**Background**
A builder of assembly cells needs a stationary electric lift platform. It raises and lowers heavy fixtures between loading height and working height, all day. The platform stands inside a fence; nobody rides on it or works under it.

**Goals**
- Lift 500 kg, with its centre of gravity up to 150 mm off the middle of the deck.
- Travel at least 380 mm, with the top no higher than 920 mm when lowered.
- Lift at 210 mm/s with the full load.
- Run up to 60 full lifts an hour over two shifts.
- Keep the deck level at any height.

**Constraints**
- Fixtures stand on rigid frames 1,000 mm square and are held by T-nuts for 10 mm slots.
- Floor space is 1,400 by 1,400 mm, including everything that sticks out. The floor is flat and may not be opened for a pit.
- The platform may weigh 300 kg at most, so that the cell's hoist can place it.
- The only supply is single-phase 230 V on a 16 A circuit, with 2,500 W of drive power.
- The hall is dry and indoors.
- The load must stay up if the mains fail. An emergency stop on the platform must bring it to rest under control and then remove power (stop category 1, IEC 60204-1).
- Thirty platforms are built a year, at a works cost of no more than EUR 15,000 each.
- The maker is a small builder of special machinery. It has no budget for moulds or dies, and its fitters assemble each platform with hand tools and a hoist.

---

**What the load asks for**

The payload weighs 4.9 kN. Deck, chains and half the scissors add about 100 kg by estimate, so the lift needs 600 × 9.81 = 5.9 kN. A load 150 mm off the middle also tilts the deck with 4.9 kN × 0.15 m = 736 N m. Something must lift, and something must keep the deck level; they need not be the same thing.

**Scissors that guide, chains that lift**

The usual way is to pull the scissors' sliding ends together with a screw. With 1,080 mm arms standing at 27 degrees when lowered, that takes 5.9 / tan 27.3° = 11.4 kN, and it falls to a third of that at the top. All of it would pass through the arm pins, and the deck speed would change with height.

Upright screws push straight, but a plain screw as long as the raised height stands at least 380 mm through the lowered deck, and there is no pit to sink it in. Telescopic screws cost more.

I choose rigid chains. Each chain folds one way only, so it stands as a column above its sprocket and lies flat in a magazine below. Thrust and mean speed stay the same over the whole stroke, and the scissors only guide.

One chain in the middle would need 5.9 kN × 35 mm / 0.84 = 246 N m and leave all the tilting to the scissors. Two chains stand on a diagonal, 908 mm apart. The loaded one then carries 4.9 × (0.5 + 150/908) + 0.5 = 3.8 kN. Both units are the same, turned half a turn.

**Four scissors in a pinwheel**

A scissor is stiff only in its own plane, so there is one on each side. Two fixed ends would collide in a corner. I therefore set the scissors round the table like a pinwheel, and each corner holds one fixed end and the free end of the next rail.

If two scissors took the whole 736 N m, each end pivot would carry 736 / (2 × 0.556) = 0.66 kN at full height, where the pivots stand closest. The centre pivot carries twice that. Sealed 6903 bearings and 17 mm pins are ample: even one bearing is rated for 2.5 kN at rest, and the centre pin bends at 1.3 kN × 33 mm / 482 mm³ = 89 MPa, where quenched and tempered 42CrMo4 yields at 500 MPa or more. Size 20 ball rails, 530 mm long, keep the carriages on them even with the end buffers squeezed by 16 mm.

Arms are 40 × 80 mm aluminium profile. Laser-cut, bored cheeks form the eyes, and dowels through the bar set the arm's length.

**A chain that locks one way**

The pitch is 35 mm. Link plates are two pitches long, and their shoulders meet those of the next plate but one. The shoulders are 0.03 mm short, so a loaded column leans the way it locks.

Outer rollers of 16 mm run on the guides. Separate 18 mm rollers between the plates take the sprocket, so driving and guiding do not wear the same surface.

A table has 128 link plates. A stamping die is out of reach at 30 tables a year, so the plates are laser-cut from wear steel; then their holes are bored and their shoulders ground. Pins are turned with shoulders, case-hardened and ground.

**Torque at the sprocket**

Six teeth put the rollers on a 35 mm radius. The loaded chain needs 3.8 kN × 35 mm / 0.84 = 158 N m, taking the chain's efficiency as 0.84. Eight teeth would run smoother, but their 45.7 mm radius needs 207 N m, beyond a size 90 gear head.

- Motor: 4 N m × 50 × 0.85 = 170 N m continuous, 255 N m peak.
- Gear head: 180 N m rated, 290 peak.
- Jaw coupling: 200 N m rated, 400 peak.
- Shaft bearings 6205: 158 N m / 35 mm / 2 = 2.3 kN each, against a catalogue rating of 14 kN.
- Speed: 3,000 rpm / 50 × 6 × 35 mm = 210 mm/s.

Together the motors give 8.2 kN at the deck continuously and 12 kN at peak.

**Stopping and holding**

Each motor has a 4 N m spring brake, which is 200 N m at the sprocket against 3.8 kN × 35 mm = 133 N m. The rear drive follows the front one, and both stop if their encoders differ by 1 mm of chain.

Limit switches open 3 mm past either end of the stroke. At 5 mm a block on each chain's tail meets a polyurethane buffer in the magazine, so no end stop loads the scissors. A safety relay first ramps the drives down; 0.3 s later it cuts torque and brake supply.

**Frame, housings and wiring**

A welded steel frame would need machining after welding. Bolted 70 mm aluminium profile needs only sawing, drilling and tapping, keeps the mass down, and brings the 10 mm slots that the fixtures need. A 9.5 mm plate on each frame carries the fixed brackets and rails, and the base plate also carries the chain units.

Chain housings are pairs of 12.7 mm aluminium plates lined with dowelled tracks of wear steel and aluminium. The control box is folded sheet and stands between the two units. Motors, sensors and switches all sit on the base, so no cable has to follow the deck.

**Putting it together**

1. Frames are loaded with slot nuts, screwed together and given their plates.
2. Rails, brackets and limit switches go on.
3. Chains are stacked in a jig, laid round their sprockets and closed into their housings. The units are bolted down, then take bells, gear heads and motors.
4. The control box is fitted and wired.
5. Arms are paired and pinned to the base. Clamps on the rails hold the scissors up. Travel sensors and stop button follow.
6. The deck is hoisted on and pinned, the chains' top fittings are screwed to it, and the clamps come off. The fittings are tightened last, with the deck down, where the columns stand plumb.

For service, with the deck set on blocks, the motor and gear head come off the end of their bell, and each pivot pin comes out after one circlip and one set screw. The carriages have grease nipples.

**Check against the brief**

- 500 kg, 150 mm off the middle: still open; the torque is enough, 158 N m against 170, only as long as the chain's efficiency is at least 3.8 kN × 35 mm / 170 N m = 0.78. That efficiency and the stability of the loaded chain column are to be tested.
- Travel: met, 430 mm against 380. Lowered top: met, 825 mm against 920.
- 210 mm/s: the gearing gives it as a mean between the creep zones, which take the lowest 65 mm and the highest 20 mm of the stroke; with the full load it stays open until the chain's efficiency is known. Six teeth make the speed ripple within each pitch; how much is to be tested.
- 60 lifts an hour: at steady speed the motor needs 158 / (50 × 0.85) = 3.7 N m of its continuous 4, if the chain does reach 0.84. Chain wear and the heat of braking are to be tested.
- Level deck: the scissors and the encoder check provide for it; the deflection is to be tested.
- Fixtures: met; a 1,000 mm frame rests on the deck's two cross bars, 580 mm apart, and is held in their 10 mm slots.
- Floor space: met, 1,200 by 1,271 mm over the stop button, against 1,400 each way. No pit: met.
- 300 kg: a sum by pieces comes to 270 kg, which leaves 300 − 270 = 30 kg for the two shaft brakes still to be added. To be weighed.
- Supply: 2 × 1,250 W meets the 2,500 W. The drives draw 14 A together, but 22 A for a second at peak; the breaker's tolerance is to be tested.
- Dry hall: met; the control box is vented, not sealed.
- Load held without mains: met at standstill by the two brakes as long as both couplings hold; missed if one coupling fails, until the shaft brakes below are worked out; catching a deck on its way down is to be tested. Category 1 stop: provided, to be tested.
- Works cost: not costed; parts and hours have to be priced against the EUR 15,000 before release. Two identical chain units, laser-cut plate, stock profile and no dies serve it.
- Hand tools and a hoist: not shown for the chains. Their plates are pressed onto pins with 0.03 mm of interference; the force, and whether a hand press gives it, must be worked out.

Three weak spots remain, and all are still open. There is no separate catch: if one coupling fails, the other brake's 200 N m faces 5.9 kN × 35 mm = 207 N m and has only friction to help it. Before release each sprocket shaft therefore needs a spring brake of its own, which closes when power fails or when the shaft no longer turns with its motor. Its torque, its room, its current from the 24 V supply and its mass on top of the 270 kg are still to be worked out. The model does not have these shaft brakes yet, only the motors' own. Scissors and chains are bare, so the fence is essential; the buyer must be asked whether it keeps hands out of reach and has a door switch for the stop circuit. And the chains are many small ground parts, which is where the labour goes, so the costing must start with them.

design.py (build123d, millimetres) builds the pieces and their assembly, and ends with product, the parts list, where each made piece names the folder of its shop programs. Its other words: bodies: what moves as one, the first standing still; joins: how the copies of a body hold; joints: a tree, each at 0 in the pose drawn; flexible: thin and springy; stops: copies that meet at the end of a range; loops: pins that close a linkage; couples: gears, screws, belts and cables; followers: pushed along until they touch; cables: drawn only; order: each copy with the way it comes from, and how far; show: about six seconds of the product at work; carries: the load of its use; yearly: how many are made in a year; spec: the ratings, loads, sizes and flows of such a product; drives: what moves each axis; tools: tool points with their payload. Part 1 of 3:

FILE: design.py
"""Rigid chain lift platform: two push chains lift the deck, and four scissors, one on each side, guide it."""
import math
from collections import defaultdict

from build123d import *


# Stock and standards
PLATE, THICK, SHEET, BEND_R = 9.53, 12.7, 1.52, 1.5
LEAD_IN = 0.5
EDGE_BREAK, SHEET_BREAK = 0.4, 0.25  # cut edges that a hand meets: chamfered on plate, brushed on sheet
THREAD_PITCH = {3: 0.5, 4: 0.7, 5: 0.8, 6: 1, 8: 1.25, 10: 1.5, 12: 1.75}
TAP_DRILL = {3: 2.5, 4: 3.3, 5: 4.2, 6: 5, 8: 6.8, 10: 8.5, 12: 10.2}
CLEAR = {3: 3.4, 4: 4.5, 5: 5.5, 6: 6.6, 8: 9}
SINK = 2.24  # ISO 10642: head across, in thread diameters
M6_BORE = 11
DOWEL_D, DOWEL_L, DOWEL_HOLE = 5, 20, 10
FOOT_DOWEL, FOOT_DOWEL_HOLE, RAIL_DOWEL, ARM_DOWEL, ARM_DOWEL_HOLE = 16, 7, 12, 50, 5.5  # lengths, and depths of the blind holes
DOWEL_SLOT, DOWEL_PLAY = 2, 0.02  # a dowel's slot is so much longer than wide, and so much wider than the dowel
TRACK_HOLE = DOWEL_D + 0.1  # the tracks' dowels are tight in the sides; this room in the tracks takes up the error of their distance

# Base and deck
SIDE, FRAME, FRAME_Z, CAP = 1200, 70, 50, 3
DECK_GAP = 1026
STROKE, FINAL_LIMIT, OVERRUN = (-410, 20), 3, 5  # so far past each end a limit switch opens, and the buffers touch
LIFT_RANGE = (STROKE[0] - OVERRUN, STROKE[1] + OVERRUN)
FRAME_MID, SHORT_BAR, LONG_BAR, CROSS_AT = (SIDE - FRAME) / 2, SIDE - 2 * FRAME, SIDE - 2 * CAP, 290
LIP = 4.5
SLOT_10 = [(5.1, 0), (5.1, LIP), (10, LIP), (10, 10.5), (7, 13.5)]  # profile slot 10: half width, depth
SLOT_8 = [(4.05, 0), (4.05, LIP), (9, LIP), (9, 8.5), (5.3, 12.2)]  # profile slot 8
PROFILE_R, PROFILE_WALL = 2, 2
CAP_TAB_PLAY = 0.5  # beside each tab of an end cap, in the mouth of its slot; the peg alone centres the cap
FRAME_VOID = [(33, 12), (23.5, 12), (19.5, 8), (19.5, 1.25), (8, 1.25), (7, 4.5)]  # half of a corner cell
KEY_HOLE, BAR_THREAD = 8, 30  # the bars are drawn together by a screw in each core
FOOT_AT, FOOT_PLATE, FOOT_CORNER, FOOT_H = 515, 150, 60, 28
FOOT_SCREWS = [(FRAME_MID, FRAME_MID), (470, FRAME_MID), (FRAME_MID, 470)]
WINDOW_X, WINDOW_L, WINDOW_R = 274, 368, 20
WINDOWS = [(s * WINDOW_X, s * y, w) for s in (1, -1) for y, w in ((0, 320), (416, 124))]
BASE_SCREWS = {"long": (-480, -290, 0, 290, 480), "side": (-250, 0, 250), "cross": (-330, 0, 330)}
DECK_SCREWS = {"long": (-565, -339, -113, 113, 339, 565), "side": (-339, -113, 113, 339), "cross": (-250, 0, 250)}

# Scissors, given for the front one
ARM, ARM_W, ARM_T, ARM_BAR = 1080, 80, 40, 936
PIVOT_H, FIXED_X, OUTER_Y, ARM_GAP = 60, 548, -555, 3
CRANK, ARM_SLOT = ARM_W / 2, ARM_W / 4
FORK = ARM_T / 2 + PLATE
INNER_Y = OUTER_Y + 2 * FORK + ARM_GAP
ARM_END = math.sqrt((ARM / 2) ** 2 - CRANK**2)
ARM_VOID, ARM_CELL, ARM_HOLE = [(9, 17.5), (9, 10.5), (13.5, 6)], 7, 17.5
CHEEK_L, CHEEK_HEEL, CHEEK_THROAT, EYE_R, HEEL_R, THROAT_R = 152, 55, 48, 24, 70, 25
CHEEK_SEAT, CHEEK_PITCH, CENTRE_PITCH, ARM_THREAD = -109, 52, 84, 6
SLOT_BAR_W, SLOT_BAR_T, SLOT_BAR_END = 13, 6, 10
CHEEK_SCREWS = [(CHEEK_SEAT + a * CHEEK_PITCH / 2, CRANK + b * ARM_SLOT) for a in (1, -1) for b in (1, -1)]
CENTRE_L, CORNER_R = 112, 2
CENTRE_SCREWS = [(a * CENTRE_PITCH / 2, b * ARM_SLOT) for a in (1, -1) for b in (1, -1)]
CHEEK_DOWELS, CENTRE_DOWELS = [(x, CRANK) for x, _ in CHEEK_SCREWS[::2]], [(x, 0) for x, _ in CENTRE_SCREWS[::2]]
ARM_DOWELS = CENTRE_DOWELS + [(s * (ARM_END + x), 0) for x, _ in CHEEK_DOWELS for s in (1, -1)]  # each runs through the bar into both plates of a pair
PIN_D, PIVOT_OD, PIVOT_W, PIVOT_RING, PIVOT_LIP = 17, 30, 7, 21.2, 26  # bearing 6903
PIVOT_SEAT, TIGHT_PIN_HOLE, FREE_PIN_HOLE = PIVOT_OD - 0.02, PIN_D - 0.03, PIN_D + 0.03  # bearing seat N7
PIN_HEAD, PIN_HEAD_H, PIN_GROOVE, PIN_GROOVE_W, PIN_TIP = 20, 2, 16.2, 1.1, 1.9  # groove DIN 471
PIVOT_PLAY = 0.3  # end play; the bearing seats are measured from the inner faces, so only the bar (40 +-0.15) varies it
PIN_GRIP, PIN_WAIST, PIN_WAIST_W = 2 * FORK + PIVOT_PLAY, 15, 8  # waist for the set screw
CENTRE_SHANK, CENTRE_THREAD = 2 * FORK - 1, 15  # the shank ends inside the inner arm, so that its cap draws the arm against the collar
BOSS_D, BOSS_H, BOSS_EDGE, COLLAR_D, COLLAR_H = 32, 8, 1, 21, 1
LUG_R, LUG_W, LUG_LEAD = 20, ARM_T - 1, 3
BRACKET_L, BRACKET_W, BRACKET_T = 84, 62, 11
BRACKET_SCREWS = [(a * 32, b * 22) for a in (1, -1) for b in (1, -1)]
BRACKET_DOWELS = [(s * 34, 0) for s in (1, -1)]
SLIDER_L, SLIDER_T, SCALLOP_R = 50, 5, 7
RAIL_X, RAIL_L, RAIL_W, RAIL_H, RAIL_WAIST, RAIL_SINK = -196, 530, 20, 17.5, 14.6, 8.5
RAIL_HOLES = [60 * k for k in range(-4, 5)]
RAIL_DOWELS = [(RAIL_X + s * 210, (RAIL_W + DOWEL_D) / 2) for s in (1, -1)]  # the rail's datum edge is pushed against them
CARRIAGE_L, CARRIAGE_BLOCK, CARRIAGE_W, CARRIAGE_H, CARRIAGE_GAP = 77.5, 50.5, 44, 30, 4.6
BALL_RETURNS, BALL_RETURN_D = [(17, 11), (-17, 11)], 6
CARRIAGE_SCREWS = [(a * 18, b * 16) for a in (1, -1) for b in (1, -1)]
NIPPLE_Z, NIPPLE_THREAD = 23.5, 7.5

# Chain; in a chain unit x points from the magazine to the column, y up and z along the shaft, away from the motor
PITCH, ROWS, LINKS, TEETH = 35, 32, 32, 6
TRACK_R = PITCH / 2 / math.sin(math.pi / TEETH)
LINK_T, LINK_EYE, LINK_BACK, LINK_NOTCH, INNER_AT, OUTER_AT = 4.76, 10, ROWS + 10, 6.3, 17, 22
INNER_HOLE, OUTER_HOLE, TAIL_HOLE, HINGE_PLAY, PIN_PRESS, PIN_FILLET = 12, 10, 14, 0.05, 0.03, 0.4
BACK_BEND = 0.03  # each shoulder is so much short, just over the hinges' play: a loaded column bows 0.3 the locking way
ROLLER_D, ROLLER_BORE, ROLLER_W, ROLLER_AT, ROLLER_EDGE = 16, OUTER_HOLE + 0.2, 9, 27, 0.3  # the outer rollers run on the guides only
DRIVE_ROLLER_D, DRIVE_ROLLER_BORE, DRIVE_ROLLER_W = 18, INNER_HOLE + 0.1, 2 * INNER_AT - 0.4  # the sprocket pushes these, between the plates
CLIP_AT, CLIP_GROOVE, CLIP_GROOVE_W, CHAIN_HALF = ROLLER_AT + ROLLER_W + 0.1, 7, 0.95, 38.6  # E-clip DIN 6799 7
FITTING_L, FITTING_W, FITTING_T = 82, 76, 11
FITTING_SCREWS = [(ROWS / 2 + a * 33.5, b * 28) for a in (1, -1) for b in (1, -1)]

# End stops: in each magazine the block on the chain's tail meets a buffer at either end of the stroke
BUFFER_D, BUFFER_H, BUFFER_STUD, BUFFER_DROP = 30, 40, 20, 6
HOLDER_H, TENON_H, TENON_PLAY, MORTISE_WALL = 32, 16, 0.15, 14
TAIL_FACE, TAIL_LUG, TAIL_R = 5, 16, 7

# Chain housing and magazine
SHAFT_X, CHAIN_Y, SHAFT_H = 271, -320, 94
HOUSING_TOP, HOUSING_BACK, HOUSING_JOINT, MAGAZINE_END, RETURN_AT = 91, 94, -65, -422, -334
HOUSING_ROW, MAGAZINE_ROW = -56, -75
INSIDE = 40
OUTSIDE = INSIDE + THICK
SLIT_FROM, SLIT_TO, SLIT_H, SLIT_R = -310, -85, 32, 5
PANE_T, PANE_LAP, PANE_PLAY = 5, 3, 0.3  # a clear pane behind each slit keeps fingers out
TRACK_PLAY, JOINT_R = 0.1, 1  # the running edges are rounded where guide and track meet
GUIDE_IN, GUIDE_OUT, GUIDE_BEND = TRACK_R + ROLLER_D / 2 + TRACK_PLAY, TRACK_R + ROWS - ROLLER_D / 2 - 0.2, 53.9  # between the roller rows
GUIDE_RAMP, GUIDE_END, GUIDE_TOP, GUIDE_MID, GUIDE_GAP = 40, -41, 90, 51, 0.2
TAIL_STOP_GAP = 0.5
CORE_R, CORE_END, CORE_MID = TRACK_R - ROLLER_D / 2 - 0.5, -44, 21.5
EXIT_W, EXIT_L, EXIT_Y, EXIT_PITCH, EXIT_PLAY = 15, 48, 66, 24, 0.2
EXIT_X = TRACK_R - ROLLER_D / 2 - EXIT_PLAY - EXIT_W / 2
EXIT_SCREWS = [(EXIT_X, EXIT_Y + s * EXIT_PITCH / 2) for s in (1, -1)]
GUIDE_SCREWS, GUIDE_DOWELS = [(GUIDE_MID, 66), (-34, -GUIDE_MID)], [(49, 10), (-10, -49)]
RETURN_SCREWS = [(x, s * GUIDE_MID) for x in (HOUSING_ROW, -270) for s in (1, -1)] + [(RETURN_AT - (GUIDE_IN + GUIDE_BEND) / 2, 0)]
CORE_SCREWS = [(HOUSING_ROW, 0)] + [(x, s * CORE_MID) for x in (MAGAZINE_ROW, -320) for s in (1, -1)]
RETURN_DOWELS = [(x, s * GUIDE_MID) for x in (-47.5, -285) for s in (1, -1)]
CORE_DOWELS = [(HOUSING_ROW, 15), (HOUSING_ROW, -15), (RETURN_AT, 0)]
SOLE_DOWELS = (-30, 75)  # in the lower edge of the front side
POSTS, POST_D, POST_THREAD = [(-32, 66), (HOUSING_ROW, 70), (HOUSING_ROW, -86), (MAGAZINE_ROW, -86), (-410, -82)], 14, 15
WALL_X = HOUSING_BACK - THICK / 2
WALL_SCREWS, WALL_DOWELS = [(WALL_X, 66), (WALL_X, -56)], [(WALL_X, 82), (WALL_X, -40)]
COVER_FROM, COVER_SKIRT, COVER_TAB, COVER_PLAY = TRACK_R - LINK_EYE - 2, 17, 24, 0.5
SKIRT_PLAY = 0.15  # room for the powder coat inside each skirt
COVER_SCREWS = [(x, 83) for x in (6, MAGAZINE_ROW, -318)]
TAB_SCREWS = [(MAGAZINE_END - 17, s * 35) for s in (1, -1)]
SHOE_X, SHOE_L, SHOE_W, SHOE_T, SHOE_BOSS, SHOE_H, SHOE_SLOPE, SHOE_R = 18, 122, 26, 7, 68, 27, 5, 7
SHOE_BOLT, SHOE_BOLT_OUT, SHOE_GRIP = 50, 17, 14
SHOE_SCREWS = [(s * 20, 11) for s in (1, -1)]
SHOE_BOLTS = [(SHOE_X + a * SHOE_BOLT, b * (OUTSIDE + SHOE_BOLT_OUT)) for a in (1, -1) for b in (1, -1)]

# Drive
TIP_R, TIP_ROUND, POCKET_R, FLANK_R, TOOTH_W = 42, 3, DRIVE_ROLLER_D / 2 + 0.5, 24, 30
HUB_D, HUB_L, HUB_PLAY, HUB_FILLET, KEYWAY_R = 38, 74, 0.03, 0.8, 0.5
SHAFT_D, SHAFT_COLLAR, SHAFT_NOSE, STUB_D, STUB_L = 25, 32, 56, 22, 35
SPACER_BORE, SPACER_L, SPACER_EDGE = SHAFT_D + 0.1, INSIDE - HUB_L / 2, 0.2
HUB_KEY, STUB_KEY = (8, 7, 70, 4, 3.3), (6, 6, 28, 3.5, 2.8)  # DIN 6885: width, height, length, depth in shaft and hub
MAIN_OD, MAIN_W, MAIN_RING, MAIN_BEAD = 52, 15, 33.6, 1  # bearing 6205
MAIN_SEAT, JOURNAL_D, STUB_SEAT = MAIN_OD - 0.02, SHAFT_D + 0.01, STUB_D + 0.015  # N7, k6 and m6
FLANGE_D, FLANGE_T, SPIGOT_D, FLANGE_LIP, FLANGE_PCD, END_PLAY, SLIP = 102, 10, 62, 45, 88, 0.3, 0.04
BELL_D, BELL_L, BELL_NECK, BELL_RECESS, BELL_GRIP, BELL_TOP = 118, 105, 76, 3, 13, 14
BELL_DOWEL_D, BELL_DOWEL_L, BELL_DOWEL_HOLE = 6, 35, 6.1
GEAR_PILOT, GEAR_PILOT_H, GEAR_NOSE, GEAR_PCD, GEAR_FLANGE, GEAR_L, GEAR_RATIO = 70, 8, 10, 104, 10, 120, 50
COUPLING_D, COUPLING_GAP, SPIDER_W, SPIDER_BORE, SPIDER_RING, SPIDER_LEG = 65, 20, 15, 30, 38, 10  # jaw coupling size 28
MOTOR_W, MOTOR_L, MOTOR_PILOT, MOTOR_PCD, MOTOR_FLANGE, MOTOR_SHAFT = 80, 170, 70, 90, 8, 19  # servo frame 80
SOCKET_AT, SOCKET_H, SOCKET_L, PLUG_L = (101, 149), 55, 20, 30
BELL_AT = OUTSIDE + FLANGE_T - BELL_RECESS
GEAR_AT = BELL_AT + BELL_L
MOTOR_AT = GEAR_AT + GEAR_L
SHAFT_STEP = GEAR_AT - GEAR_NOSE - 2 * STUB_L - COUPLING_GAP

# Control box, sensors and stop button
BOX_W, BOX_L, BOX_H, BOX_RIM, BOX_LAP = 242, 362, 226, 20, 16
LEAD_Y = [CHAIN_Y + MOTOR_AT + z for z in SOCKET_AT]
PORT_Y, PORT_D = 135, 16.2  # for M16 glands and sockets
PORTS = [(LEAD_Y[0], 48), (LEAD_Y[0], 90), (PORT_Y, 28), (PORT_Y, 70), (PORT_Y, 112)]
RIM_HOLE, RIM_SCREWS, LID_SCREWS, CLINCH_HOLE = 12, (-100, 100), (-165, 165), 5.4  # the key reaches the lower rim through the upper
VENT_L, VENT_W = 60, 5
VENTS = [(y, z) for y in (-120, -45, 45, 120) for z in (150, 165, 180, 195)] + [(y, z) for y in (-120, -45) for z in (25, 40, 55)]
DRIVE_AT, DRIVE_W, DRIVE_L, DRIVE_H, DRIVE_EAR = (71, -85), 55, 150, 170, 82
DIN_AT, DIN_L, DIN_SCREW = (-30, -123), 105, 45  # two top-hat rails EN 60715, with over 30 of wiring room at both ends of each device
BOARD_L, BOARD_W, BOARD_T, BOARD_HOLE, STANDOFF = 76, 110, 1.6, 3.2, 10  # in the middle of the box
BOARD_SCREWS = [(a * 33, b * 50) for a in (1, -1) for b in (1, -1)]
BOARD_PLUGS = {"supply": (18, 46), "stop": (24, 31), "sensors": (22, 16), "drive 1": (20, -24), "drive 2": (-20, -24), "console": (0, -44),
               "limits": (-14, 31), "relay": (-8, 46)}
HEADER_H = 9.2
EARTH_AT, END_STUD, LID_STUD = (26, -78), (67, 26), (-70, 100)  # earth points of base plate, box ends and lid
STUD_D, WASHER_T, TERMINAL_T, BARREL_Z, BARREL_END = 5, 0.6, 0.8, 2.3, 18
SENSOR_X, SENSOR_FROM, SENSOR_TO, SENSOR_RAIL_W, SENSOR_RAIL_H = 560, -427, 30, 40, 20
SENSOR_Y, SENSOR_RAIL_SCREWS = (-400, -50, -15), (-370, -200, 20)  # low, home and high; each sees the carriage's steel block, not its caps
SENSOR_W, SENSOR_H, SENSOR_GRIP, SENSOR_CELL = 26, 36, 9.5, 6
SPLITTER_AT = (560, 95)
CLIPS, LIMIT_CLIPS, CLIP_EAR = [(x, PORT_Y) for x in (220, 400)], [(200, y) for y in (250, 400)], 12.5
STOP_Y, STOP_Z, STOP_L, STOP_W, STOP_H, STOP_WALL, STOP_END, STOP_R = -500, -2, 124, 54, 42, 5, 10, 7
STOP_SCREWS = [(-PLATE - FRAME / 2 - STOP_Z, s * 12) for s in (1, -1)]
STOP_LID_SCREWS = [(s * (STOP_L - STOP_END) / 2, 0) for s in (1, -1)]
STOP_GLAND, STOP_PLUG, STOP_THREAD = (25, 20), (38, 26), 10
LIMIT_Y, LIMIT_L, LIMIT_W, LIMIT_HEAD, LIMIT_GRIP = INNER_Y + 46, 55, 31, 20, 17  # two limit switches EN 50047 beside the rear rail
LIMIT_SCREWS = [(-20, s * 10) for s in (1, -1)]
LEVER_L, LEVER_Z, LEVER_ROLLER, LEVER_REST, LEVER_TRIP, LEVER_SWING = 50, 41, 17.5, 40, 20, 70

RISE = DECK_GAP - 2 * PIVOT_H
ON_FLOOR, HANGING = (Align.CENTER, Align.CENTER, Align.MIN), (Align.CENTER, Align.CENTER, Align.MAX)


def slider_x(lift=0):
    return FIXED_X - math.sqrt(ARM**2 - (RISE + lift) ** 2)


def polar(radius, angle, about=(0, 0)):
    return about[0] + radius * math.cos(math.radians(angle)), about[1] + radius * math.sin(math.radians(angle))


def bolt_circle(across, count, start=0):
    return [polar(across / 2, start + 360 * k / count) for k in range(count)]


def tangent(point, radius, hand, about=(0, 0)):
    """Where a line from the point touches a circle; hand 1 is anticlockwise from the point."""
    x, y = point[0] - about[0], point[1] - about[1]
    return polar(radius, math.degrees(math.atan2(y, x) + hand * math.acos(radius / math.hypot(x, y))), about)


def round_table(points, sides=(0, 1, 2, 3)):
    """Points of the front side, repeated on other sides of the table."""
    return [((x, y), (-y, x), (-x, -y), (y, -x))[k] for k in sides for x, y in points]


def shifted(points, by):
    return [(x + by[0], y + by[1]) for x, y in points]


FLANGE_SCREWS, GEAR_SCREWS, MOTOR_SCREWS = bolt_circle(FLANGE_PCD, 3, 90), bolt_circle(GEAR_PCD, 6), bolt_circle(MOTOR_PCD, 4, 45)
BELL_SCREWS = bolt_circle(FLANGE_PCD, 6, 90)  # through bell and flange into the housing side
BELL_DOWEL = (FLANGE_PCD / 2, 0)  # their pilots centre bell and flange; one dowel, tight in the side and free in both, clocks them


def frame_screws(rows, cross_sides):
    return (round_table([(s, FRAME_MID) for s in rows["long"]], (0, 2)) + round_table([(s, FRAME_MID) for s in rows["side"]], (1, 3))
            + round_table([(s, CROSS_AT) for s in rows["cross"]], cross_sides))


def under_units(points):
    return round_table([(SHAFT_X + x, CHAIN_Y - z) for x, z in points], (0, 2))


def limit_x(end):
    """Where a limit switch's shaft stands; end is -1 for the lower and 1 for the upper one."""
    reach = LUG_R + LEVER_ROLLER / 2 + LEVER_L * math.sin(math.radians(LEVER_REST - LEVER_TRIP))
    return round(slider_x(STROKE[end > 0] + end * FINAL_LIMIT) + end * reach, 1)


UNDER_FITTINGS = under_units(shifted(FITTING_SCREWS, (TRACK_R, 0)))
BASE_SUNK, DECK_SUNK = frame_screws(BASE_SCREWS, (1, 3)), frame_screws(DECK_SCREWS, (0, 2))
BASE_TAPPED = {
    3: BOARD_SCREWS,
    4: [(SENSOR_X, y) for y in SENSOR_RAIL_SCREWS] + shifted([(-13, 15), (13, 15)], SPLITTER_AT)
    + round_table([(limit_x(end) + end * x, LIMIT_Y + y) for end in (-1, 1) for x, y in LIMIT_SCREWS], (2,)),
    5: round_table([(RAIL_X + x, INNER_Y) for x in RAIL_HOLES]) + under_units(TAB_SCREWS) + shifted(CLIPS, (0, -CLIP_EAR)) + [EARTH_AT]
    + round_table([(BOX_W / 2 - RIM_HOLE, y) for y in RIM_SCREWS] + shifted([(0, DRIVE_EAR), (0, -DRIVE_EAR)], DRIVE_AT), (0, 2))
    + round_table(shifted([(0, DIN_SCREW), (0, -DIN_SCREW)], DIN_AT), (0, 2)) + shifted(LIMIT_CLIPS, (CLIP_EAR, 0)),
    8: round_table(shifted(BRACKET_SCREWS, (FIXED_X, OUTER_Y))) + under_units(SHOE_BOLTS),
}
DECK_TAPPED = {  # the deck plate is drawn with its underside up
    5: [(x, -y) for x, y in round_table([(RAIL_X + x, OUTER_Y) for x in RAIL_HOLES])],
    8: [(x, -y) for x, y in round_table(shifted(BRACKET_SCREWS, (FIXED_X, INNER_Y))) + UNDER_FITTINGS],
}
BASE_DOWELS = {FOOT_DOWEL: round_table(shifted(BRACKET_DOWELS, (FIXED_X, OUTER_Y))) + under_units([(x, INSIDE + THICK / 2) for x in SOLE_DOWELS]),
               RAIL_DOWEL: round_table(shifted(RAIL_DOWELS, (0, INNER_Y)))}
DECK_DOWELS = {FOOT_DOWEL: [(x, -y) for x, y in round_table(shifted(BRACKET_DOWELS, (FIXED_X, INNER_Y)))],
               RAIL_DOWEL: [(x, -y) for x, y in round_table(shifted(RAIL_DOWELS, (0, OUTER_Y)))]}


def in_housing(points, inside=True):
    return [p for p in points if (p[0] > HOUSING_JOINT) == inside]


HOUSING_CLEAR = {5: in_housing(RETURN_SCREWS + CORE_SCREWS), 6: in_housing(POSTS) + GUIDE_SCREWS + WALL_SCREWS}
HOUSING_TAPPED = {4: in_housing(COVER_SCREWS), 5: EXIT_SCREWS, 6: BELL_SCREWS + shifted(SHOE_SCREWS, (SHOE_X, -SHAFT_H))}
MAGAZINE_CLEAR = {5: in_housing(RETURN_SCREWS + CORE_SCREWS, False), 6: in_housing(POSTS, False)}
MAGAZINE_TAPPED = {4: in_housing(COVER_SCREWS, False)}
HOUSING_DOWELS = {DOWEL_D: GUIDE_DOWELS + WALL_DOWELS + in_housing(RETURN_DOWELS + CORE_DOWELS), BELL_DOWEL_D: [(-BELL_DOWEL[0], 0)]}  # the bell faces the other way
MAGAZINE_DOWELS = {DOWEL_D: in_housing(RETURN_DOWELS + CORE_DOWELS, False)}


def slot_outline(slot, face):
    return [(x, face - depth) for x, depth in slot[::-1]] + [(-x, face - depth) for x, depth in slot]


def bent_section(*corners):
    """A sheet seen along its bends; the corners are those of its middle line."""
    with BuildSketch() as section:
        with BuildLine():
            FilletPolyline(*corners, radius=BEND_R + SHEET / 2)
        trace(line_width=SHEET)
    return section.sketch


def cut_edges(sheet):
    """Where the cut faces of a sheet, one thickness wide, meet its two skins."""
    across = [edge for edge in sheet.edges() if abs(edge.length - SHEET) < 0.001]
    cuts = [face for face in sheet.faces() if any(edge in across for edge in face.edges())]
    return [edge for face in cuts for edge in face.edges() if edge not in across]


# ---------------------------------------------------------------- base and deck
def frame_section():
    with BuildSketch() as cell:
        corner = FRAME / 2 - PROFILE_WALL
        Polygon(*FRAME_VOID[::-1], (corner, corner), *[(y, x) for x, y in FRAME_VOID], align=None)
        fillet(cell.vertices(), 1)
    with BuildSketch() as section:
        RectangleRounded(FRAME, FRAME, PROFILE_R)
        with PolarLocations(0, 4):
            Polygon(*slot_outline(SLOT_10, FRAME / 2), align=None, mode=Mode.SUBTRACT)
            add(cell.sketch, mode=Mode.SUBTRACT)
        Circle(TAP_DRILL[10] / 2, mode=Mode.SUBTRACT)
    return section.sketch


def frame_bar(length, key_holes, tapped):
    section = frame_section()
    with BuildPart() as bar:
        extrude(Plane.YZ.offset(-length / 2) * section, amount=length, dir=(1, 0, 0))
        for x in key_holes:
            with Locations(Plane.XZ), Locations((x, 0), (-x, 0)):
                Hole(KEY_HOLE / 2)
        if tapped:
            with Locations(Plane.YZ.offset(length / 2), Plane.ZY.offset(length / 2)):
                Hole(10 / 2, BAR_THREAD)
    return bar.part


def make_long_bar():
    return frame_bar(LONG_BAR, (CROSS_AT, FRAME_MID), False)


def make_side_bar():
    return frame_bar(SHORT_BAR, (CROSS_AT,), True)


def make_cross_bar():
    return frame_bar(SHORT_BAR, (), True)


def table_plate(sunk, tapped, dowels, windows=()):
    with BuildPart() as plate:
        with BuildSketch():
            RectangleRounded(SIDE, SIDE, CORNER_R)
            for x, y, width in windows:
                with Locations((x, -y)):
                    RectangleRounded(WINDOW_L, width, WINDOW_R, mode=Mode.SUBTRACT)
        extrude(amount=-PLATE)
        chamfer(plate.faces().filter_by(Plane.XY).edges(), EDGE_BREAK)
        with Locations(*sunk):
            CounterSinkHole(CLEAR[8] / 2, SINK * 8 / 2, counter_sink_angle=90)
        for thread, points in tapped.items():
            with Locations(*points), Locations(Pos(0, 0, -PLATE) * Rot(180, 0, 0)):
                CounterSinkHole(thread / 2, thread / 2 + EDGE_BREAK, counter_sink_angle=90)
        for points in dowels.values():
            with Locations(*points):
                Hole(DOWEL_D / 2)
    return plate.part


def make_base_plate():
    return table_plate(BASE_SUNK, BASE_TAPPED, BASE_DOWELS)


def make_deck_plate():
    return table_plate(DECK_SUNK, DECK_TAPPED, DECK_DOWELS, WINDOWS)


def make_foot_plate():
    far, near = SIDE / 2 - CAP, SIDE / 2 - CAP - FOOT_PLATE
    with BuildPart() as plate:
        with BuildSketch() as outline:
            Polygon(*shifted([(far, far), (near, far), (near, far - FOOT_CORNER), (near + FOOT_CORNER / 2, near + FOOT_CORNER / 2),
                              (far - FOOT_CORNER, near), (far, near)], (-FOOT_AT, -FOOT_AT)), align=None)
            fillet(outline.vertices(), 5)
        extrude(amount=PLATE)
        Hole(12 / 2)
        with Locations(*shifted(FOOT_SCREWS, (-FOOT_AT, -FOOT_AT))):
            Hole(CLEAR[8] / 2)
    return plate.part


# ---------------------------------------------------------------- scissors
def arm_section():
    with BuildSketch() as cell:
        half = [(x, -y) for x, y in ARM_VOID] + ARM_VOID[::-1]
        Polygon(*half, *[(-x, -y) for x, y in half], align=None)
        fillet(cell.vertices(), 1)
    with BuildSketch() as section:
        RectangleRounded(ARM_W, ARM_T, PROFILE_R)
        with Locations(*[Location((s * ARM_SLOT, 0), turn) for s in (1, -1) for turn in (0, 180, -90 * s)]):
            Polygon(*slot_outline(SLOT_8, ARM_T / 2), align=None, mode=Mode.SUBTRACT)
        with GridLocations(2 * ARM_SLOT, 0, 2, 1):
            Circle(TAP_DRILL[8] / 2, mode=Mode.SUBTRACT)
        with GridLocations(ARM_W - 2 * PROFILE_WALL - ARM_CELL, ARM_T - 2 * PROFILE_WALL - ARM_CELL, 2, 2):
            RectangleRounded(ARM_CELL, ARM_CELL, 1, mode=Mode.SUBTRACT)
        add(cell.sketch, mode=Mode.SUBTRACT)
    return section.sketch


def make_arm_bar():
    section = arm_section()
    with BuildPart() as bar:
        extrude(Plane.YZ.offset(-ARM_BAR / 2) * section, amount=ARM_BAR, dir=(1, 0, 0))
        Hole(ARM_HOLE / 2)
        with Locations(*ARM_DOWELS):
            Hole(DOWEL_D / 2)
    return bar.part


def slot_bar(pitch):
    """Lies in a slot of the arm and takes two screws of a plate."""
    with BuildPart() as bar:
        Box(pitch + 2 * SLOT_BAR_END, SLOT_BAR_W, SLOT_BAR_T, align=HANGING)
        with GridLocations(pitch, 0, 2, 1):
            Hole(ARM_THREAD / 2)
    return bar.part


def make_cheek_slot_bar():
    return slot_bar(CHEEK_PITCH)


def make_centre_slot_bar():
    return slot_bar(CENTRE_PITCH)


def cheek_outline(hand):
    heel, throat = (-CHEEK_HEEL, hand * ARM_W), (-CHEEK_THROAT, 0)
    with BuildSketch() as outline:
        with BuildLine():
            eye = tangent(heel, EYE_R, -hand), tangent(throat, EYE_R, hand)
            Polyline(eye[0], heel, (-CHEEK_L, hand * ARM_W), (-CHEEK_L, 0), throat, eye[1])
            ThreePointArc(eye[1], (EYE_R, 0), eye[0])
        make_face()
        fillet(outline.vertices().sort_by_distance((*heel, 0))[0], HEEL_R)
        fillet(outline.vertices().sort_by_distance((*throat, 0))[0], THROAT_R)
        fillet(outline.vertices().group_by(Axis.X)[0], CORNER_R)
    return outline.sketch


def arm_plate(outline, screws, dowels, bearing=True):
    with BuildPart() as plate:
        extrude(outline, amount=PLATE, dir=(0, 0, 1))
        with Locations((0, 0, PLATE)):
            if bearing:
                Hole(PIVOT_LIP / 2)
                CounterSinkHole(PIVOT_SEAT / 2, PIVOT_OD / 2 + LEAD_IN, PIVOT_W, 90)
            else:
                CounterSinkHole(TIGHT_PIN_HOLE / 2, PIN_D / 2 + LEAD_IN, counter_sink_angle=90)
            with Locations(*screws):
                CounterSinkHole(CLEAR[ARM_THREAD] / 2, SINK * ARM_THREAD / 2, counter_sink_angle=90)
        with Locations(*dowels), Locations(Rot(180, 0, 0)):
            CounterBoreHole(DOWEL_D / 2 - 0.1, DOWEL_D / 2, ARM_DOWEL_HOLE, ARM_DOWEL_HOLE + 1)
    return plate.part


def make_left_cheek():
    return arm_plate(cheek_outline(1), CHEEK_SCREWS, CHEEK_DOWELS)


def make_right_cheek():
    left = make_left_cheek()
    with BuildPart() as cheek:
        mirror(left, about=Plane.XZ)
    return cheek.part


def centre_outline():
    with BuildSketch() as outline:
        RectangleRounded(CENTRE_L, ARM_W, CORNER_R)
    return outline.sketch


def make_centre_bearing_plate():
    return arm_plate(centre_outline(), CENTRE_SCREWS, CENTRE_DOWELS)


def make_centre_pin_plate():
    return arm_plate(centre_outline(), CENTRE_SCREWS, CENTRE_DOWELS, bearing=False)


PIN_GROOVES = [(PIN_WAIST, FORK - PIN_WAIST_W / 2, PIN_WAIST_W), (PIN_GROOVE, PIN_GRIP, PIN_GROOVE_W)]  # diameter, start, width


def make_pivot_pin():
    with BuildPart() as pin:
        Cylinder(PIN_HEAD / 2, PIN_HEAD_H, align=HANGING)
        Cylinder(PIN_D / 2, PIN_GRIP + PIN_GROOVE_W + PIN_TIP, align=ON_FLOOR)
        chamfer([pin.edges().sort_by(Axis.Z)[k] for k in (0, -1)], LEAD_IN)
        for floor, start, width in PIN_GROOVES:
            with BuildSketch(Plane.XY.offset(start)):
                Circle(PIN_D)
                Circle(floor / 2, mode=Mode.SUBTRACT)
            extrude(amount=width, mode=Mode.SUBTRACT)
    return pin.part


def make_centre_pin():
    """Pressed into the inner arm up to its collar; the outer arm turns on the journal above z = 0."""
    with BuildPart() as pin:
        Cylinder(PIN_D / 2, PIN_GRIP, align=ON_FLOOR)
        Cylinder(PIN_D / 2, ARM_GAP + CENTRE_SHANK, align=HANGING)
        chamfer([pin.edges().sort_by(Axis.Z)[k] for k in (0, -1)], LEAD_IN)
        Cylinder(COLLAR_D / 2, ARM_GAP, align=HANGING)
        with Locations(Pos(0, 0, PIN_GRIP), Pos(0, 0, -ARM_GAP - CENTRE_SHANK) * Rot(180, 0, 0)):
            CounterBoreHole(TAP_DRILL[6] / 2, 6 / 2, CENTRE_THREAD, CENTRE_THREAD + 3)
    return pin.part


def make_centre_cap():
    with BuildPart() as cap:
        Cylinder(COLLAR_D / 2, BOSS_H, align=ON_FLOOR)
        with Locations((0, 0, BOSS_H)):
            Cylinder(BOSS_D / 2, BOSS_H - COLLAR_H, align=HANGING)
            chamfer(cap.edges().sort_by(Axis.Z)[-1], BOSS_EDGE)
            CounterSinkHole(CLEAR[6] / 2, SINK * 6 / 2, counter_sink_angle=90)
    return cap.part


def revolved(profile):
    with BuildPart() as piece:
        with BuildSketch(Plane.XZ):
            Polygon(*profile, align=None)
        revolve(axis=Axis.Z)
    return piece.part


def pivot_lug(length, width, foot, height, screws, hole, scallop=0):
    with BuildPart() as lug:
        with BuildSketch(Plane.XZ):
            Rectangle(2 * LUG_R, height, align=(Align.CENTER, Align.MIN))
            with Locations((0, height)):
                Circle(LUG_R)
        extrude(amount=LUG_W / 2, both=True)
        with BuildSketch(Plane.YZ):  # bevels that lead the crown into the fork
            with Locations((LUG_W / 2, height + LUG_R), (-LUG_W / 2, height + LUG_R)):
                RegularPolygon(LUG_LEAD, 4)
        extrude(amount=LUG_R, both=True, mode=Mode.SUBTRACT)
        if scallop:
            with BuildSketch():
                with Locations(*[(x + math.copysign(scallop, x), y + math.copysign(scallop, y)) for x, y in screws]):
                    RectangleRounded(4 * scallop, 4 * scallop, scallop)
            extrude(amount=height + LUG_R, mode=Mode.SUBTRACT)
        with BuildSketch():
            RectangleRounded(length, width, CORNER_R)
        extrude(amount=foot)
        with Locations(*screws):
            Hole(hole / 2)
        with Locations(Pos(0, -LUG_W / 2, height) * Rot(90, 0, 0)):
            CounterSinkHole(FREE_PIN_HOLE / 2, PIN_D / 2 + LEAD_IN, counter_sink_angle=90)
        with Locations(Plane.YZ.offset(LUG_R)), Locations((0, height)):
            Hole(6 / 2, LUG_R)  # set screw
    return lug.part


def dowelled(body, soles, points, depth=FOOT_DOWEL_HOLE):
    """Blind seats for two dowels: a round hole locates the piece, and a slot in line with it takes up the error of their distance."""
    with BuildPart() as piece:
        add(body)
        with Locations(*soles), Locations(points[0]):
            CounterBoreHole(DOWEL_D / 2 - 0.1, DOWEL_D / 2, depth, depth + 1)
        with BuildSketch(*soles), Locations(points[1]):
            SlotCenterToCenter(DOWEL_SLOT, DOWEL_D + DOWEL_PLAY)
        extrude(amount=-depth, mode=Mode.SUBTRACT)
    return piece.part


def make_fixed_bracket():
    return dowelled(pivot_lug(BRACKET_L, BRACKET_W, BRACKET_T, PIVOT_H, BRACKET_SCREWS, CLEAR[8]), [Rot(180, 0, 0)], BRACKET_DOWELS)


def make_slider_bracket():
    return pivot_lug(SLIDER_L, CARRIAGE_W, SLIDER_T, PIVOT_H - CARRIAGE_H, CARRIAGE_SCREWS, CLEAR[5], SCALLOP_R)


# ---------------------------------------------------------------- chain
LINK_HOLES = [(0, PITCH / 2), (0, -PITCH / 2), (ROWS, 0)]


def track(s):
    """The hinge pins' way: down the column, round the sprocket, along the magazine and back above."""
    bend = TRACK_R * math.pi / 2
    if s < bend:
        return (TRACK_R, -s) if s < 0 else polar(TRACK_R, -90 * s / bend)
    past = s - bend + RETURN_AT
    if past < 2 * bend:
        return (bend - s, -TRACK_R) if past < 0 else polar(TRACK_R, -90 - 90 * past / bend, (RETURN_AT, 0))
    return RETURN_AT + past - 2 * bend, TRACK_R


def hinge_pins(lift=0):
    runs = [SHAFT_H + FITTING_T + PITCH / 2 - DECK_GAP - lift]
    for _ in range(LINKS):
        s = runs[-1] + PITCH
        for _ in range(12):
            s += PITCH - math.dist(track(s), track(runs[-1]))
        runs.append(s)
    return [track(s) for s in runs]


def link_outline(stock=0):
    """Two pitches long: its shoulders meet those of the next plate but one, so that the chain bends one way only."""
    under, shoulder = (ROWS, PITCH - LINK_NOTCH), PITCH - BACK_BEND + stock
    with BuildSketch() as outline:
        with BuildLine():
            eye = tangent(under, LINK_EYE, 1, LINK_HOLES[0])
            Polyline((LINK_BACK, 0), (LINK_BACK, shoulder), (ROWS + LINK_NOTCH, shoulder))
            RadiusArc((ROWS + LINK_NOTCH, shoulder), under, LINK_NOTCH)
            Line(under, eye)
            RadiusArc(eye, (-LINK_EYE, PITCH / 2), -LINK_EYE)
            Line((-LINK_EYE, PITCH / 2), (-LINK_EYE, 0))
            mirror(about=Plane.XZ)
        make_face()
    return outline.sketch


def link_plate(hole):
    """The lead-ins of its holes, at z = 0, face the middle of the chain."""
    outline = link_outline()
    with BuildPart() as plate:
        extrude(outline, amount=LINK_T, dir=(0, 0, 1))
        with Locations(*LINK_HOLES), Locations(Rot(180, 0, 0)):
            CounterSinkHole(hole / 2, hole / 2 + LEAD_IN, counter_sink_angle=90)
    return plate.part


def make_outer_link():
    return link_plate(OUTER_HOLE)


def make_inner_link():
    return link_plate(INNER_HOLE)


# The steps of a pin from its middle outward: diameter, and where it ends
PIN_END = (OUTER_HOLE + PIN_PRESS, CHAIN_HALF)
CHAIN_PIN_STEPS = [(INNER_HOLE - HINGE_PLAY, OUTER_AT), PIN_END]
BACK_PIN_STEPS = [(TAIL_HOLE - HINGE_PLAY, INNER_AT), (INNER_HOLE + PIN_PRESS, OUTER_AT + LINK_T), PIN_END]


def stepped_pin(steps):
    with BuildPart() as pin:
        for d, end in steps:
            Cylinder(d / 2, 2 * end)
        rims = pin.edges().filter_by(GeomType.CIRCLE).group_by(Axis.Z)
        fillet([rim.sort_by(SortBy.RADIUS)[0] for rim in rims[1:-1]], PIN_FILLET)
        chamfer([pin.edges().sort_by(Axis.Z)[k] for k in (0, -1)], LEAD_IN)
        with BuildSketch(Plane.XY.offset(CLIP_AT), Plane.YX.offset(CLIP_AT)):
            Circle(OUTER_HOLE)
            Circle(CLIP_GROOVE / 2, mode=Mode.SUBTRACT)
        extrude(amount=CLIP_GROOVE_W, mode=Mode.SUBTRACT)
    return pin.part


def make_chain_pin():
    """The outer plates are pressed on up to its shoulders; inner plates and drive roller turn on its middle."""
    return stepped_pin(CHAIN_PIN_STEPS)


def make_back_pin():
    """The two plates of an inner link are pressed on up to its shoulders."""
    return stepped_pin(BACK_PIN_STEPS)


def roller(bore, across, width):
    with BuildPart() as ring:
        Cylinder(across / 2, width, align=ON_FLOOR)
        chamfer(ring.edges().filter_by(GeomType.CIRCLE), ROLLER_EDGE)
        Hole(bore / 2)
    return ring.part


def make_chain_roller():
    return roller(ROLLER_BORE, ROLLER_D, ROLLER_W)


def make_drive_roller():
    return roller(DRIVE_ROLLER_BORE, DRIVE_ROLLER_D, DRIVE_ROLLER_W)


def make_tail_block():
    """Pinned in the last link. Its end meets the lower buffer; its lug, on the hinge side, meets the upper one."""
    tip, heel, eye = BUFFER_DROP - TRACK_R - HOLDER_H / 2, HOLDER_H / 2 + 2, LINK_EYE + 1
    with BuildPart() as block:
        with BuildSketch() as outline:
            Polygon((tip, TAIL_FACE), (tip, TAIL_FACE - TAIL_LUG), (-heel, -PITCH), (heel, -PITCH), (LINK_BACK, -eye), (LINK_BACK, eye),
                    (ROWS - eye, eye), (eye, TAIL_FACE), align=None)
            fillet(outline.vertices().sort_by_distance((eye, TAIL_FACE, 0))[0], TAIL_R)
        extrude(amount=DRIVE_ROLLER_W / 2, both=True)
        with Locations(*LINK_HOLES[1:]):
            Hole(TAIL_HOLE / 2)
    return block.part


def make_top_fitting():
    """It has no dowel: it is tightened last, with the deck down, where the column stands plumb."""
    with BuildPart() as fitting:
        with BuildSketch(Plane.XZ.offset(-PITCH)):
            with Locations((ROWS / 2, 0)):
                RectangleRounded(FITTING_L, FITTING_W, CORNER_R)
            with Locations(*FITTING_SCREWS):
                Circle(CLEAR[8] / 2, mode=Mode.SUBTRACT)
        extrude(amount=-FITTING_T)
        with Locations((ROWS / 2, PITCH / 2)):
            Box(ROWS + 2 * LINK_EYE, PITCH, 2 * (INNER_AT + LINK_T))
        with Locations(LINK_HOLES[2]):
            Box(2 * LINK_EYE, 2 * LINK_EYE, DRIVE_ROLLER_W)
        with Locations(LINK_HOLES[0], LINK_HOLES[2]):
            Hole(INNER_HOLE / 2)
    return fitting.part


# ---------------------------------------------------------------- chain housing and magazine
def side_outline(start, end):
    with BuildSketch() as outline:
        with Locations((start, -SHAFT_H)):
            Rectangle(end - start, SHAFT_H + HOUSING_TOP, align=Align.MIN)
    return outline.sketch


def slit_outline(more=0):
    with BuildSketch() as outline:
        with Locations(((SLIT_FROM + SLIT_TO) / 2, 0)):
            RectangleRounded(SLIT_TO - SLIT_FROM + 2 * more, SLIT_H + 2 * more, SLIT_R + more)
    return outline.sketch


def drilled_plate(outline, clear=None, tapped=None, dowels=None, bore=0, edge=0):
    with BuildPart() as plate:
        extrude(outline, amount=THICK, dir=(0, 0, 1))
        if edge:
            chamfer(plate.faces().filter_by(Plane.XY).edges(), edge)
        for d, points in [(CLEAR[m], p) for m, p in (clear or {}).items()] + [*tapped.items(), *dowels.items()]:
            if points:
                with Locations(*points):
                    Hole(d / 2)
        if bore:
            Hole(bore / 2)
    return plate.part


def make_housing_side():
    plate = drilled_plate(side_outline(HOUSING_JOINT, HOUSING_BACK), HOUSING_CLEAR, HOUSING_TAPPED, HOUSING_DOWELS, SPIGOT_D)
    return dowelled(plate, [Plane.XZ.offset(SHAFT_H)], [(x, THICK / 2) for x in SOLE_DOWELS])


def make_magazine_side():
    outline = side_outline(MAGAZINE_END, HOUSING_JOINT - GUIDE_GAP) - slit_outline()
    return drilled_plate(outline, MAGAZINE_CLEAR, MAGAZINE_TAPPED, MAGAZINE_DOWELS, edge=EDGE_BREAK)


def bend_guide_outline():
    ramps = (GUIDE_OUT, GUIDE_RAMP), (-GUIDE_RAMP, -GUIDE_OUT)
    waist = tangent(ramps[0], GUIDE_BEND, -1), tangent(ramps[1], GUIDE_BEND, 1)
    with BuildSketch() as outline:
        with BuildLine():
            Polyline((GUIDE_IN, 0), (GUIDE_IN, GUIDE_TOP), (GUIDE_OUT, GUIDE_TOP), ramps[0], waist[0])
            RadiusArc(*waist, GUIDE_BEND)
            Polyline(waist[1], ramps[1], (GUIDE_END, -GUIDE_OUT), (GUIDE_END, -GUIDE_IN), (0, -GUIDE_IN))
            RadiusArc((0, -GUIDE_IN), (GUIDE_IN, 0), -GUIDE_IN)
        make_face()
        fillet(outline.vertices().group_by(Axis.Y)[-1], SLIT_R)
        fillet(outline.vertices().sort_by_distance((GUIDE_END, -GUIDE_IN, 0))[0], JOINT_R)
    return outline.sketch


def make_bend_guide():
    return drilled_plate(bend_guide_outline(), tapped={6: GUIDE_SCREWS}, dowels={TRACK_HOLE: GUIDE_DOWELS})


def holder_at(lift, face, turned, y):
    """Where a buffer holder stands. face: from the last hinge to the tail block's face; turned: how far the chain has bent, on the outer tracks."""
    return round(hinge_pins(lift)[-1][0] + face + TRACK_PLAY * math.radians(turned) + BUFFER_H, 1) + THICK / 2, y


LOW_HOLDER = holder_at(LIFT_RANGE[0], PITCH / 2, -270, TRACK_R + BUFFER_DROP)
HIGH_HOLDER = holder_at(LIFT_RANGE[1], PITCH / 2 + TAIL_FACE, 90, 0)
MORTISE = (THICK + 2 * TENON_PLAY, TENON_H + 2 * TENON_PLAY)


def make_buffer_holder():
    """Its tenons lie in the tracks of both halves, shut in by the sides."""
    with BuildPart() as holder:
        with BuildSketch():
            Rectangle(2 * (INSIDE - TENON_PLAY), TENON_H)
            with Locations((0, -BUFFER_DROP)):
                Rectangle(2 * (INSIDE - THICK - TENON_PLAY), HOLDER_H)
        extrude(amount=THICK)
        with Locations((0, -BUFFER_DROP)):
            Hole(8 / 2)
    return holder.part


def return_track_outline():
    """A tooth shuts the upper run and carries the holder of the lower buffer."""
    stop, tooth = LOW_HOLDER[0], THICK + 2 * MORTISE_WALL
    ramp, end, centre = (RETURN_AT + GUIDE_RAMP, GUIDE_OUT), GUIDE_END - GUIDE_GAP, (RETURN_AT, 0)
    waist = tangent(ramp, GUIDE_BEND, 1, centre)
    with BuildSketch() as outline:
        with BuildLine():
            Polyline((RETURN_AT, GUIDE_IN), (end, GUIDE_IN), (end, GUIDE_OUT), ramp, waist)
            mirror(about=Plane.XZ)
            ThreePointArc(waist, (RETURN_AT - GUIDE_BEND, 0), (waist[0], -waist[1]))
            CenterArc(centre, GUIDE_IN, 90, 180)
        make_face()
        with Locations((stop, CORE_R + TAIL_STOP_GAP)):
            Rectangle(tooth, GUIDE_MID - CORE_R, align=(Align.CENTER, Align.MIN))
        fillet([outline.vertices().sort_by_distance((stop + s * tooth / 2, GUIDE_IN, 0))[0] for s in (1, -1)], TAIL_R)
        fillet([outline.vertices().sort_by_distance((end, s * GUIDE_IN, 0))[0] for s in (1, -1)], JOINT_R)
        with Locations(LOW_HOLDER):
            Rectangle(*MORTISE, mode=Mode.SUBTRACT)
    return outline.sketch


def make_return_track():
    return drilled_plate(return_track_outline(), tapped={5: RETURN_SCREWS}, dowels={TRACK_HOLE: RETURN_DOWELS})


def inner_track_outline():
    with BuildSketch() as outline:
        with Locations((RETURN_AT, 0)):
            Circle(CORE_R)
            Rectangle(CORE_END - RETURN_AT, 2 * CORE_R, align=(Align.MIN, Align.CENTER))
        fillet(outline.vertices().group_by(Axis.X)[-1], SLIT_R)
        with Locations(HIGH_HOLDER):
            Rectangle(*MORTISE, mode=Mode.SUBTRACT)
    return outline.sketch


def make_inner_track():
    plate = drilled_plate(inner_track_outline() - slit_outline(), tapped={5: CORE_SCREWS}, dowels={TRACK_HOLE: CORE_DOWELS})
    rebate = slit_outline(PANE_LAP)
    with BuildPart() as core:
        add(plate)
        extrude(Pos(0, 0, THICK) * rebate, amount=PANE_T + PANE_PLAY, dir=(0, 0, -1), mode=Mode.SUBTRACT)
    return core.part


def make_magazine_pane():
    outline = slit_outline(PANE_LAP - PANE_PLAY)
    with BuildPart() as pane:
        extrude(outline, amount=PANE_T, dir=(0, 0, 1))
    return pane.part


def make_exit_guide():
    with BuildPart() as guide:
        with BuildSketch():
            RectangleRounded(EXIT_W, EXIT_L, SLIT_R)
        extrude(amount=THICK)
        with Locations((0, 0, THICK)), GridLocations(0, EXIT_PITCH, 1, 2):
            CounterSinkHole(CLEAR[5] / 2, SINK * 5 / 2, counter_sink_angle=90)
    return guide.part


def make_housing_wall():
    edges = [Plane(origin=(0, 0, s * INSIDE), x_dir=(0, 1, 0), z_dir=(0, 0, s)) for s in (1, -1)]
    with BuildPart() as wall:
        with Locations((0, -SHAFT_H)):
            Box(THICK, SHAFT_H + HOUSING_TOP, 2 * INSIDE, align=(Align.CENTER, Align.MIN, Align.CENTER))
        with Locations(*edges), Locations(*[(y, 0) for _, y in WALL_SCREWS]):
            CounterBoreHole(TAP_DRILL[6] / 2, 6 / 2, POST_THREAD, POST_THREAD + 3)
    return dowelled(wall.part, edges, [(y, 0) for _, y in WALL_DOWELS], DOWEL_HOLE)


def make_spacer_post():
    with BuildPart() as post:
        Cylinder(POST_D / 2, 2 * INSIDE)
        chamfer(post.edges().filter_by(GeomType.CIRCLE), LEAD_IN)
        with Locations(Pos(0, 0, INSIDE), Pos(0, 0, -INSIDE) * Rot(0, 180, 0)):
            CounterBoreHole(TAP_DRILL[6] / 2, 6 / 2, POST_THREAD, POST_THREAD + 3)
    return post.part


def shoe_outline():
    with BuildSketch() as outline:
        Rectangle(SHOE_L, SHOE_T, align=(Align.CENTER, Align.MIN))
        Rectangle(SHOE_BOSS, SHOE_H, align=(Align.CENTER, Align.MIN))
        fillet(outline.vertices().group_by(Axis.Y)[1].sort_by(Axis.X)[1:3], SHOE_R)
    return outline.sketch

def make_housing_shoe():
    outline = shoe_outline()
    with BuildPart() as shoe:
        extrude(outline, amount=SHOE_W, dir=(0, 0, 1))
        chamfer(shoe.edges().group_by(Axis.Y)[-1].sort_by(Axis.Z)[-1], SHOE_SLOPE)
        with Locations((0, 0, SHOE_W)), Locations(*SHOE_SCREWS):
            CounterBoreHole(CLEAR[6] / 2, M6_BORE / 2, SHOE_W - SHOE_GRIP)
        with Locations(Plane.XZ), Locations((SHOE_BOLT, SHOE_BOLT_OUT), (-SHOE_BOLT, SHOE_BOLT_OUT)):
            Hole(CLEAR[8] / 2)
    return shoe.part


# The cover is drawn upside down, its top on z = 0.
COVER_Y = HOUSING_TOP + BEND_R + SHEET
FLAP_X, SKIRT_Y, TAB_Z = MAGAZINE_END - COVER_PLAY - SHEET / 2, OUTSIDE + SKIRT_PLAY + SHEET / 2, COVER_Y + SHAFT_H - SHEET / 2
COVER_ALONG = [(COVER_FROM, SHEET / 2), (FLAP_X, SHEET / 2), (FLAP_X, TAB_Z), (FLAP_X - COVER_TAB, TAB_Z)]
COVER_ACROSS = [(-SKIRT_Y, COVER_SKIRT), (-SKIRT_Y, SHEET / 2), (SKIRT_Y, SHEET / 2), (SKIRT_Y, COVER_SKIRT)]
SKIRT_END, FLAP_HALF = MAGAZINE_END + 4, OUTSIDE + SKIRT_PLAY - BEND_R


def make_magazine_cover():
    along, across = bent_section(*COVER_ALONG), bent_section(*COVER_ACROSS)
    with BuildPart() as cover:
        extrude(Plane.XZ * along, amount=FLAP_HALF, both=True)
        extrude(Plane.YZ.offset(SKIRT_END) * across, amount=COVER_FROM - SKIRT_END, dir=(1, 0, 0))
        edges = [edge for edge in cut_edges(cover.part) if abs(edge.center().X - SKIRT_END) > SHEET_BREAK]  # the skirts' rear ends are drawn square
        chamfer(edges, SHEET_BREAK)
        with Locations(Plane.XZ), Locations(*[(x, COVER_Y - y) for x, y in COVER_SCREWS]):
            Hole(CLEAR[4] / 2)
        with Locations(*TAB_SCREWS):
            Hole(CLEAR[5] / 2)
    return cover.part


# ---------------------------------------------------------------- drive
def sprocket_outline():
    """Each flank is a tighter arc than the way of a roller that swings out of its pocket, so the roller passes the rounded tip 0.8 clear."""
    step = 360 / TEETH
    root, centre = [polar(r, 90 + step / 2, (TRACK_R, 0)) for r in (POCKET_R, POCKET_R + FLANK_R)]
    away = math.hypot(*centre)
    tip = math.degrees(math.atan2(centre[1], centre[0]) - math.acos((TIP_R**2 + away**2 - FLANK_R**2) / (2 * TIP_R * away)))
    with BuildSketch() as pocket:
        with BuildLine():
            RadiusArc(root, polar(TIP_R, tip), FLANK_R)
            Line(polar(TIP_R, tip), (2 * TIP_R, 0))
            mirror(about=Plane.XZ)
            ThreePointArc(root, (TRACK_R - POCKET_R, 0), (root[0], -root[1]))
        make_face()
    with BuildSketch() as outline:
        Circle(TIP_R)
        with PolarLocations(0, TEETH):
            add(pocket.sketch, mode=Mode.SUBTRACT)
        fillet(outline.vertices().sort_by_distance((0, 0, 0))[-2 * TEETH:], TIP_ROUND)
    return outline.sketch


def make_sprocket():
    teeth, bore = sprocket_outline(), SHAFT_D + HUB_PLAY
    with BuildPart() as sprocket:
        extrude(teeth, amount=TOOTH_W / 2, both=True)
        Cylinder(HUB_D / 2, HUB_L)
        fillet([edge for edge in sprocket.edges() if edge.is_closed and abs(edge.center().Z) < HUB_L / 2 - 1], HUB_FILLET)
        Hole(bore / 2)
        chamfer([edge for k in (0, -1) for edge in sprocket.edges().group_by(Axis.Z)[k]], LEAD_IN)
        with BuildSketch():
            RectangleRounded(bore / 2 + HUB_KEY[4], HUB_KEY[0], KEYWAY_R, align=(Align.MIN, Align.CENTER))
        extrude(amount=HUB_L / 2, both=True, mode=Mode.SUBTRACT)
    return sprocket.part


SHAFT_KEYS = [(HUB_KEY, SHAFT_D, 0), (STUB_KEY, STUB_D, -SHAFT_STEP - STUB_L / 2)]


def make_sprocket_shaft():
    with BuildPart() as shaft:
        with Locations((0, 0, INSIDE)):
            Cylinder(SHAFT_COLLAR / 2, SPACER_L, align=HANGING)
        with Locations((0, 0, -SHAFT_STEP)):
            Cylinder(JOURNAL_D / 2, SHAFT_STEP + SHAFT_NOSE, align=ON_FLOOR)
            chamfer([shaft.edges().sort_by(Axis.Z)[k] for k in (0, -1)], LEAD_IN)
            Cylinder(STUB_SEAT / 2, STUB_L, align=HANGING)
        chamfer(shaft.edges().sort_by(Axis.Z)[0], LEAD_IN)
        for (width, _, length, depth, _), d, z in SHAFT_KEYS:
            with BuildSketch(Plane.YZ.offset(d / 2)):
                with Locations((0, z)):
                    SlotOverall(length, width, rotation=90)
            extrude(amount=-depth, mode=Mode.SUBTRACT)
    return shaft.part


def make_shaft_spacer():
    with BuildPart() as spacer:
        Cylinder(SHAFT_COLLAR / 2, SPACER_L, align=ON_FLOOR)
        Hole(SPACER_BORE / 2)
        chamfer(spacer.edges().filter_by(GeomType.CIRCLE), SPACER_EDGE)
    return spacer.part


def bearing_flange(screws, dowel=None):
    with BuildPart() as flange:
        Cylinder(FLANGE_D / 2 - SLIP / 2, FLANGE_T, align=ON_FLOOR)
        Cylinder(SPIGOT_D / 2 - SLIP / 2, THICK, align=HANGING)
        chamfer([flange.edges().sort_by(Axis.Z)[k] for k in (0, -1)], LEAD_IN)
        Hole(FLANGE_LIP / 2)
        with Locations(Pos(0, 0, -THICK) * Rot(180, 0, 0)):
            CounterSinkHole(MAIN_SEAT / 2, MAIN_OD / 2 + LEAD_IN, MAIN_W + END_PLAY, 90)
        with Locations(*screws):
            Hole(CLEAR[6] / 2)
        if dowel:
            with Locations(dowel):
                Hole(BELL_DOWEL_HOLE / 2)
    return flange.part


def make_bearing_flange():
    return bearing_flange(FLANGE_SCREWS)


def make_drive_flange():
    return bearing_flange(BELL_SCREWS, BELL_DOWEL)


def make_gear_bell():
    """A spool: the screws of its foot, and their driver, pass through the holes of its top."""
    foot = BELL_RECESS + BELL_GRIP
    with BuildPart() as bell:
        Cylinder(BELL_D / 2, foot, align=ON_FLOOR)
        Cylinder(BELL_NECK / 2, BELL_L, align=ON_FLOOR)
        with Locations((0, 0, BELL_L)):
            Cylinder(BELL_D / 2, BELL_TOP, align=HANGING)
        with Locations(Rot(180, 0, 0)):
            CounterBoreHole(GEAR_PILOT / 2, FLANGE_D / 2, BELL_RECESS)
        chamfer([edge for k in (0, -1) for edge in bell.edges().group_by(Axis.Z)[k]], LEAD_IN)
        with Locations((*BELL_DOWEL, foot)):
            Hole(BELL_DOWEL_HOLE / 2, BELL_GRIP)
        with Locations((0, 0, BELL_L)):
            with Locations(*BELL_SCREWS):
                CounterBoreHole(CLEAR[6] / 2, M6_BORE / 2, BELL_TOP)
            with Locations(*GEAR_SCREWS):
                Hole(6 / 2, BELL_TOP)
    return bell.part


# ---------------------------------------------------------------- control box, sensor rail and stop box
END_HALF, END_FROM = BOX_W / 2 - 1.5 * SHEET, SHEET + BEND_R
WALL_SECTION = [(SHEET / 2, BOX_RIM), (SHEET / 2, SHEET / 2), (BOX_H - SHEET / 2, SHEET / 2), (BOX_H - SHEET / 2, BOX_RIM)]
END_SECTION = [(-END_HALF, BOX_LAP), (-END_HALF, SHEET / 2), (END_HALF, SHEET / 2), (END_HALF, BOX_LAP)]


def make_box_wall():
    """Its outer face lies on z = 0; y is the height."""
    section = bent_section(*WALL_SECTION)
    with BuildPart() as wall:
        extrude(Plane.YZ * section, amount=BOX_L / 2, both=True)
        with BuildSketch():
            with Locations(*[(-y, z) for y, z in VENTS]):
                SlotOverall(VENT_L, VENT_W)
        extrude(amount=SHEET, mode=Mode.SUBTRACT)
        chamfer(cut_edges(wall.part), SHEET_BREAK)
        with Locations(*[(-y, z) for y, z in PORTS]):
            Hole(PORT_D / 2)
        for height, places, d in ((0, RIM_SCREWS, CLEAR[5]), (BOX_H, RIM_SCREWS, KEY_HOLE), (BOX_H, LID_SCREWS, CLINCH_HOLE)):
            with Locations(Plane.XZ.offset(-height)), Locations(*[(x, RIM_HOLE) for x in places]):
                Hole(d / 2, 2 * SHEET)
    return wall.part
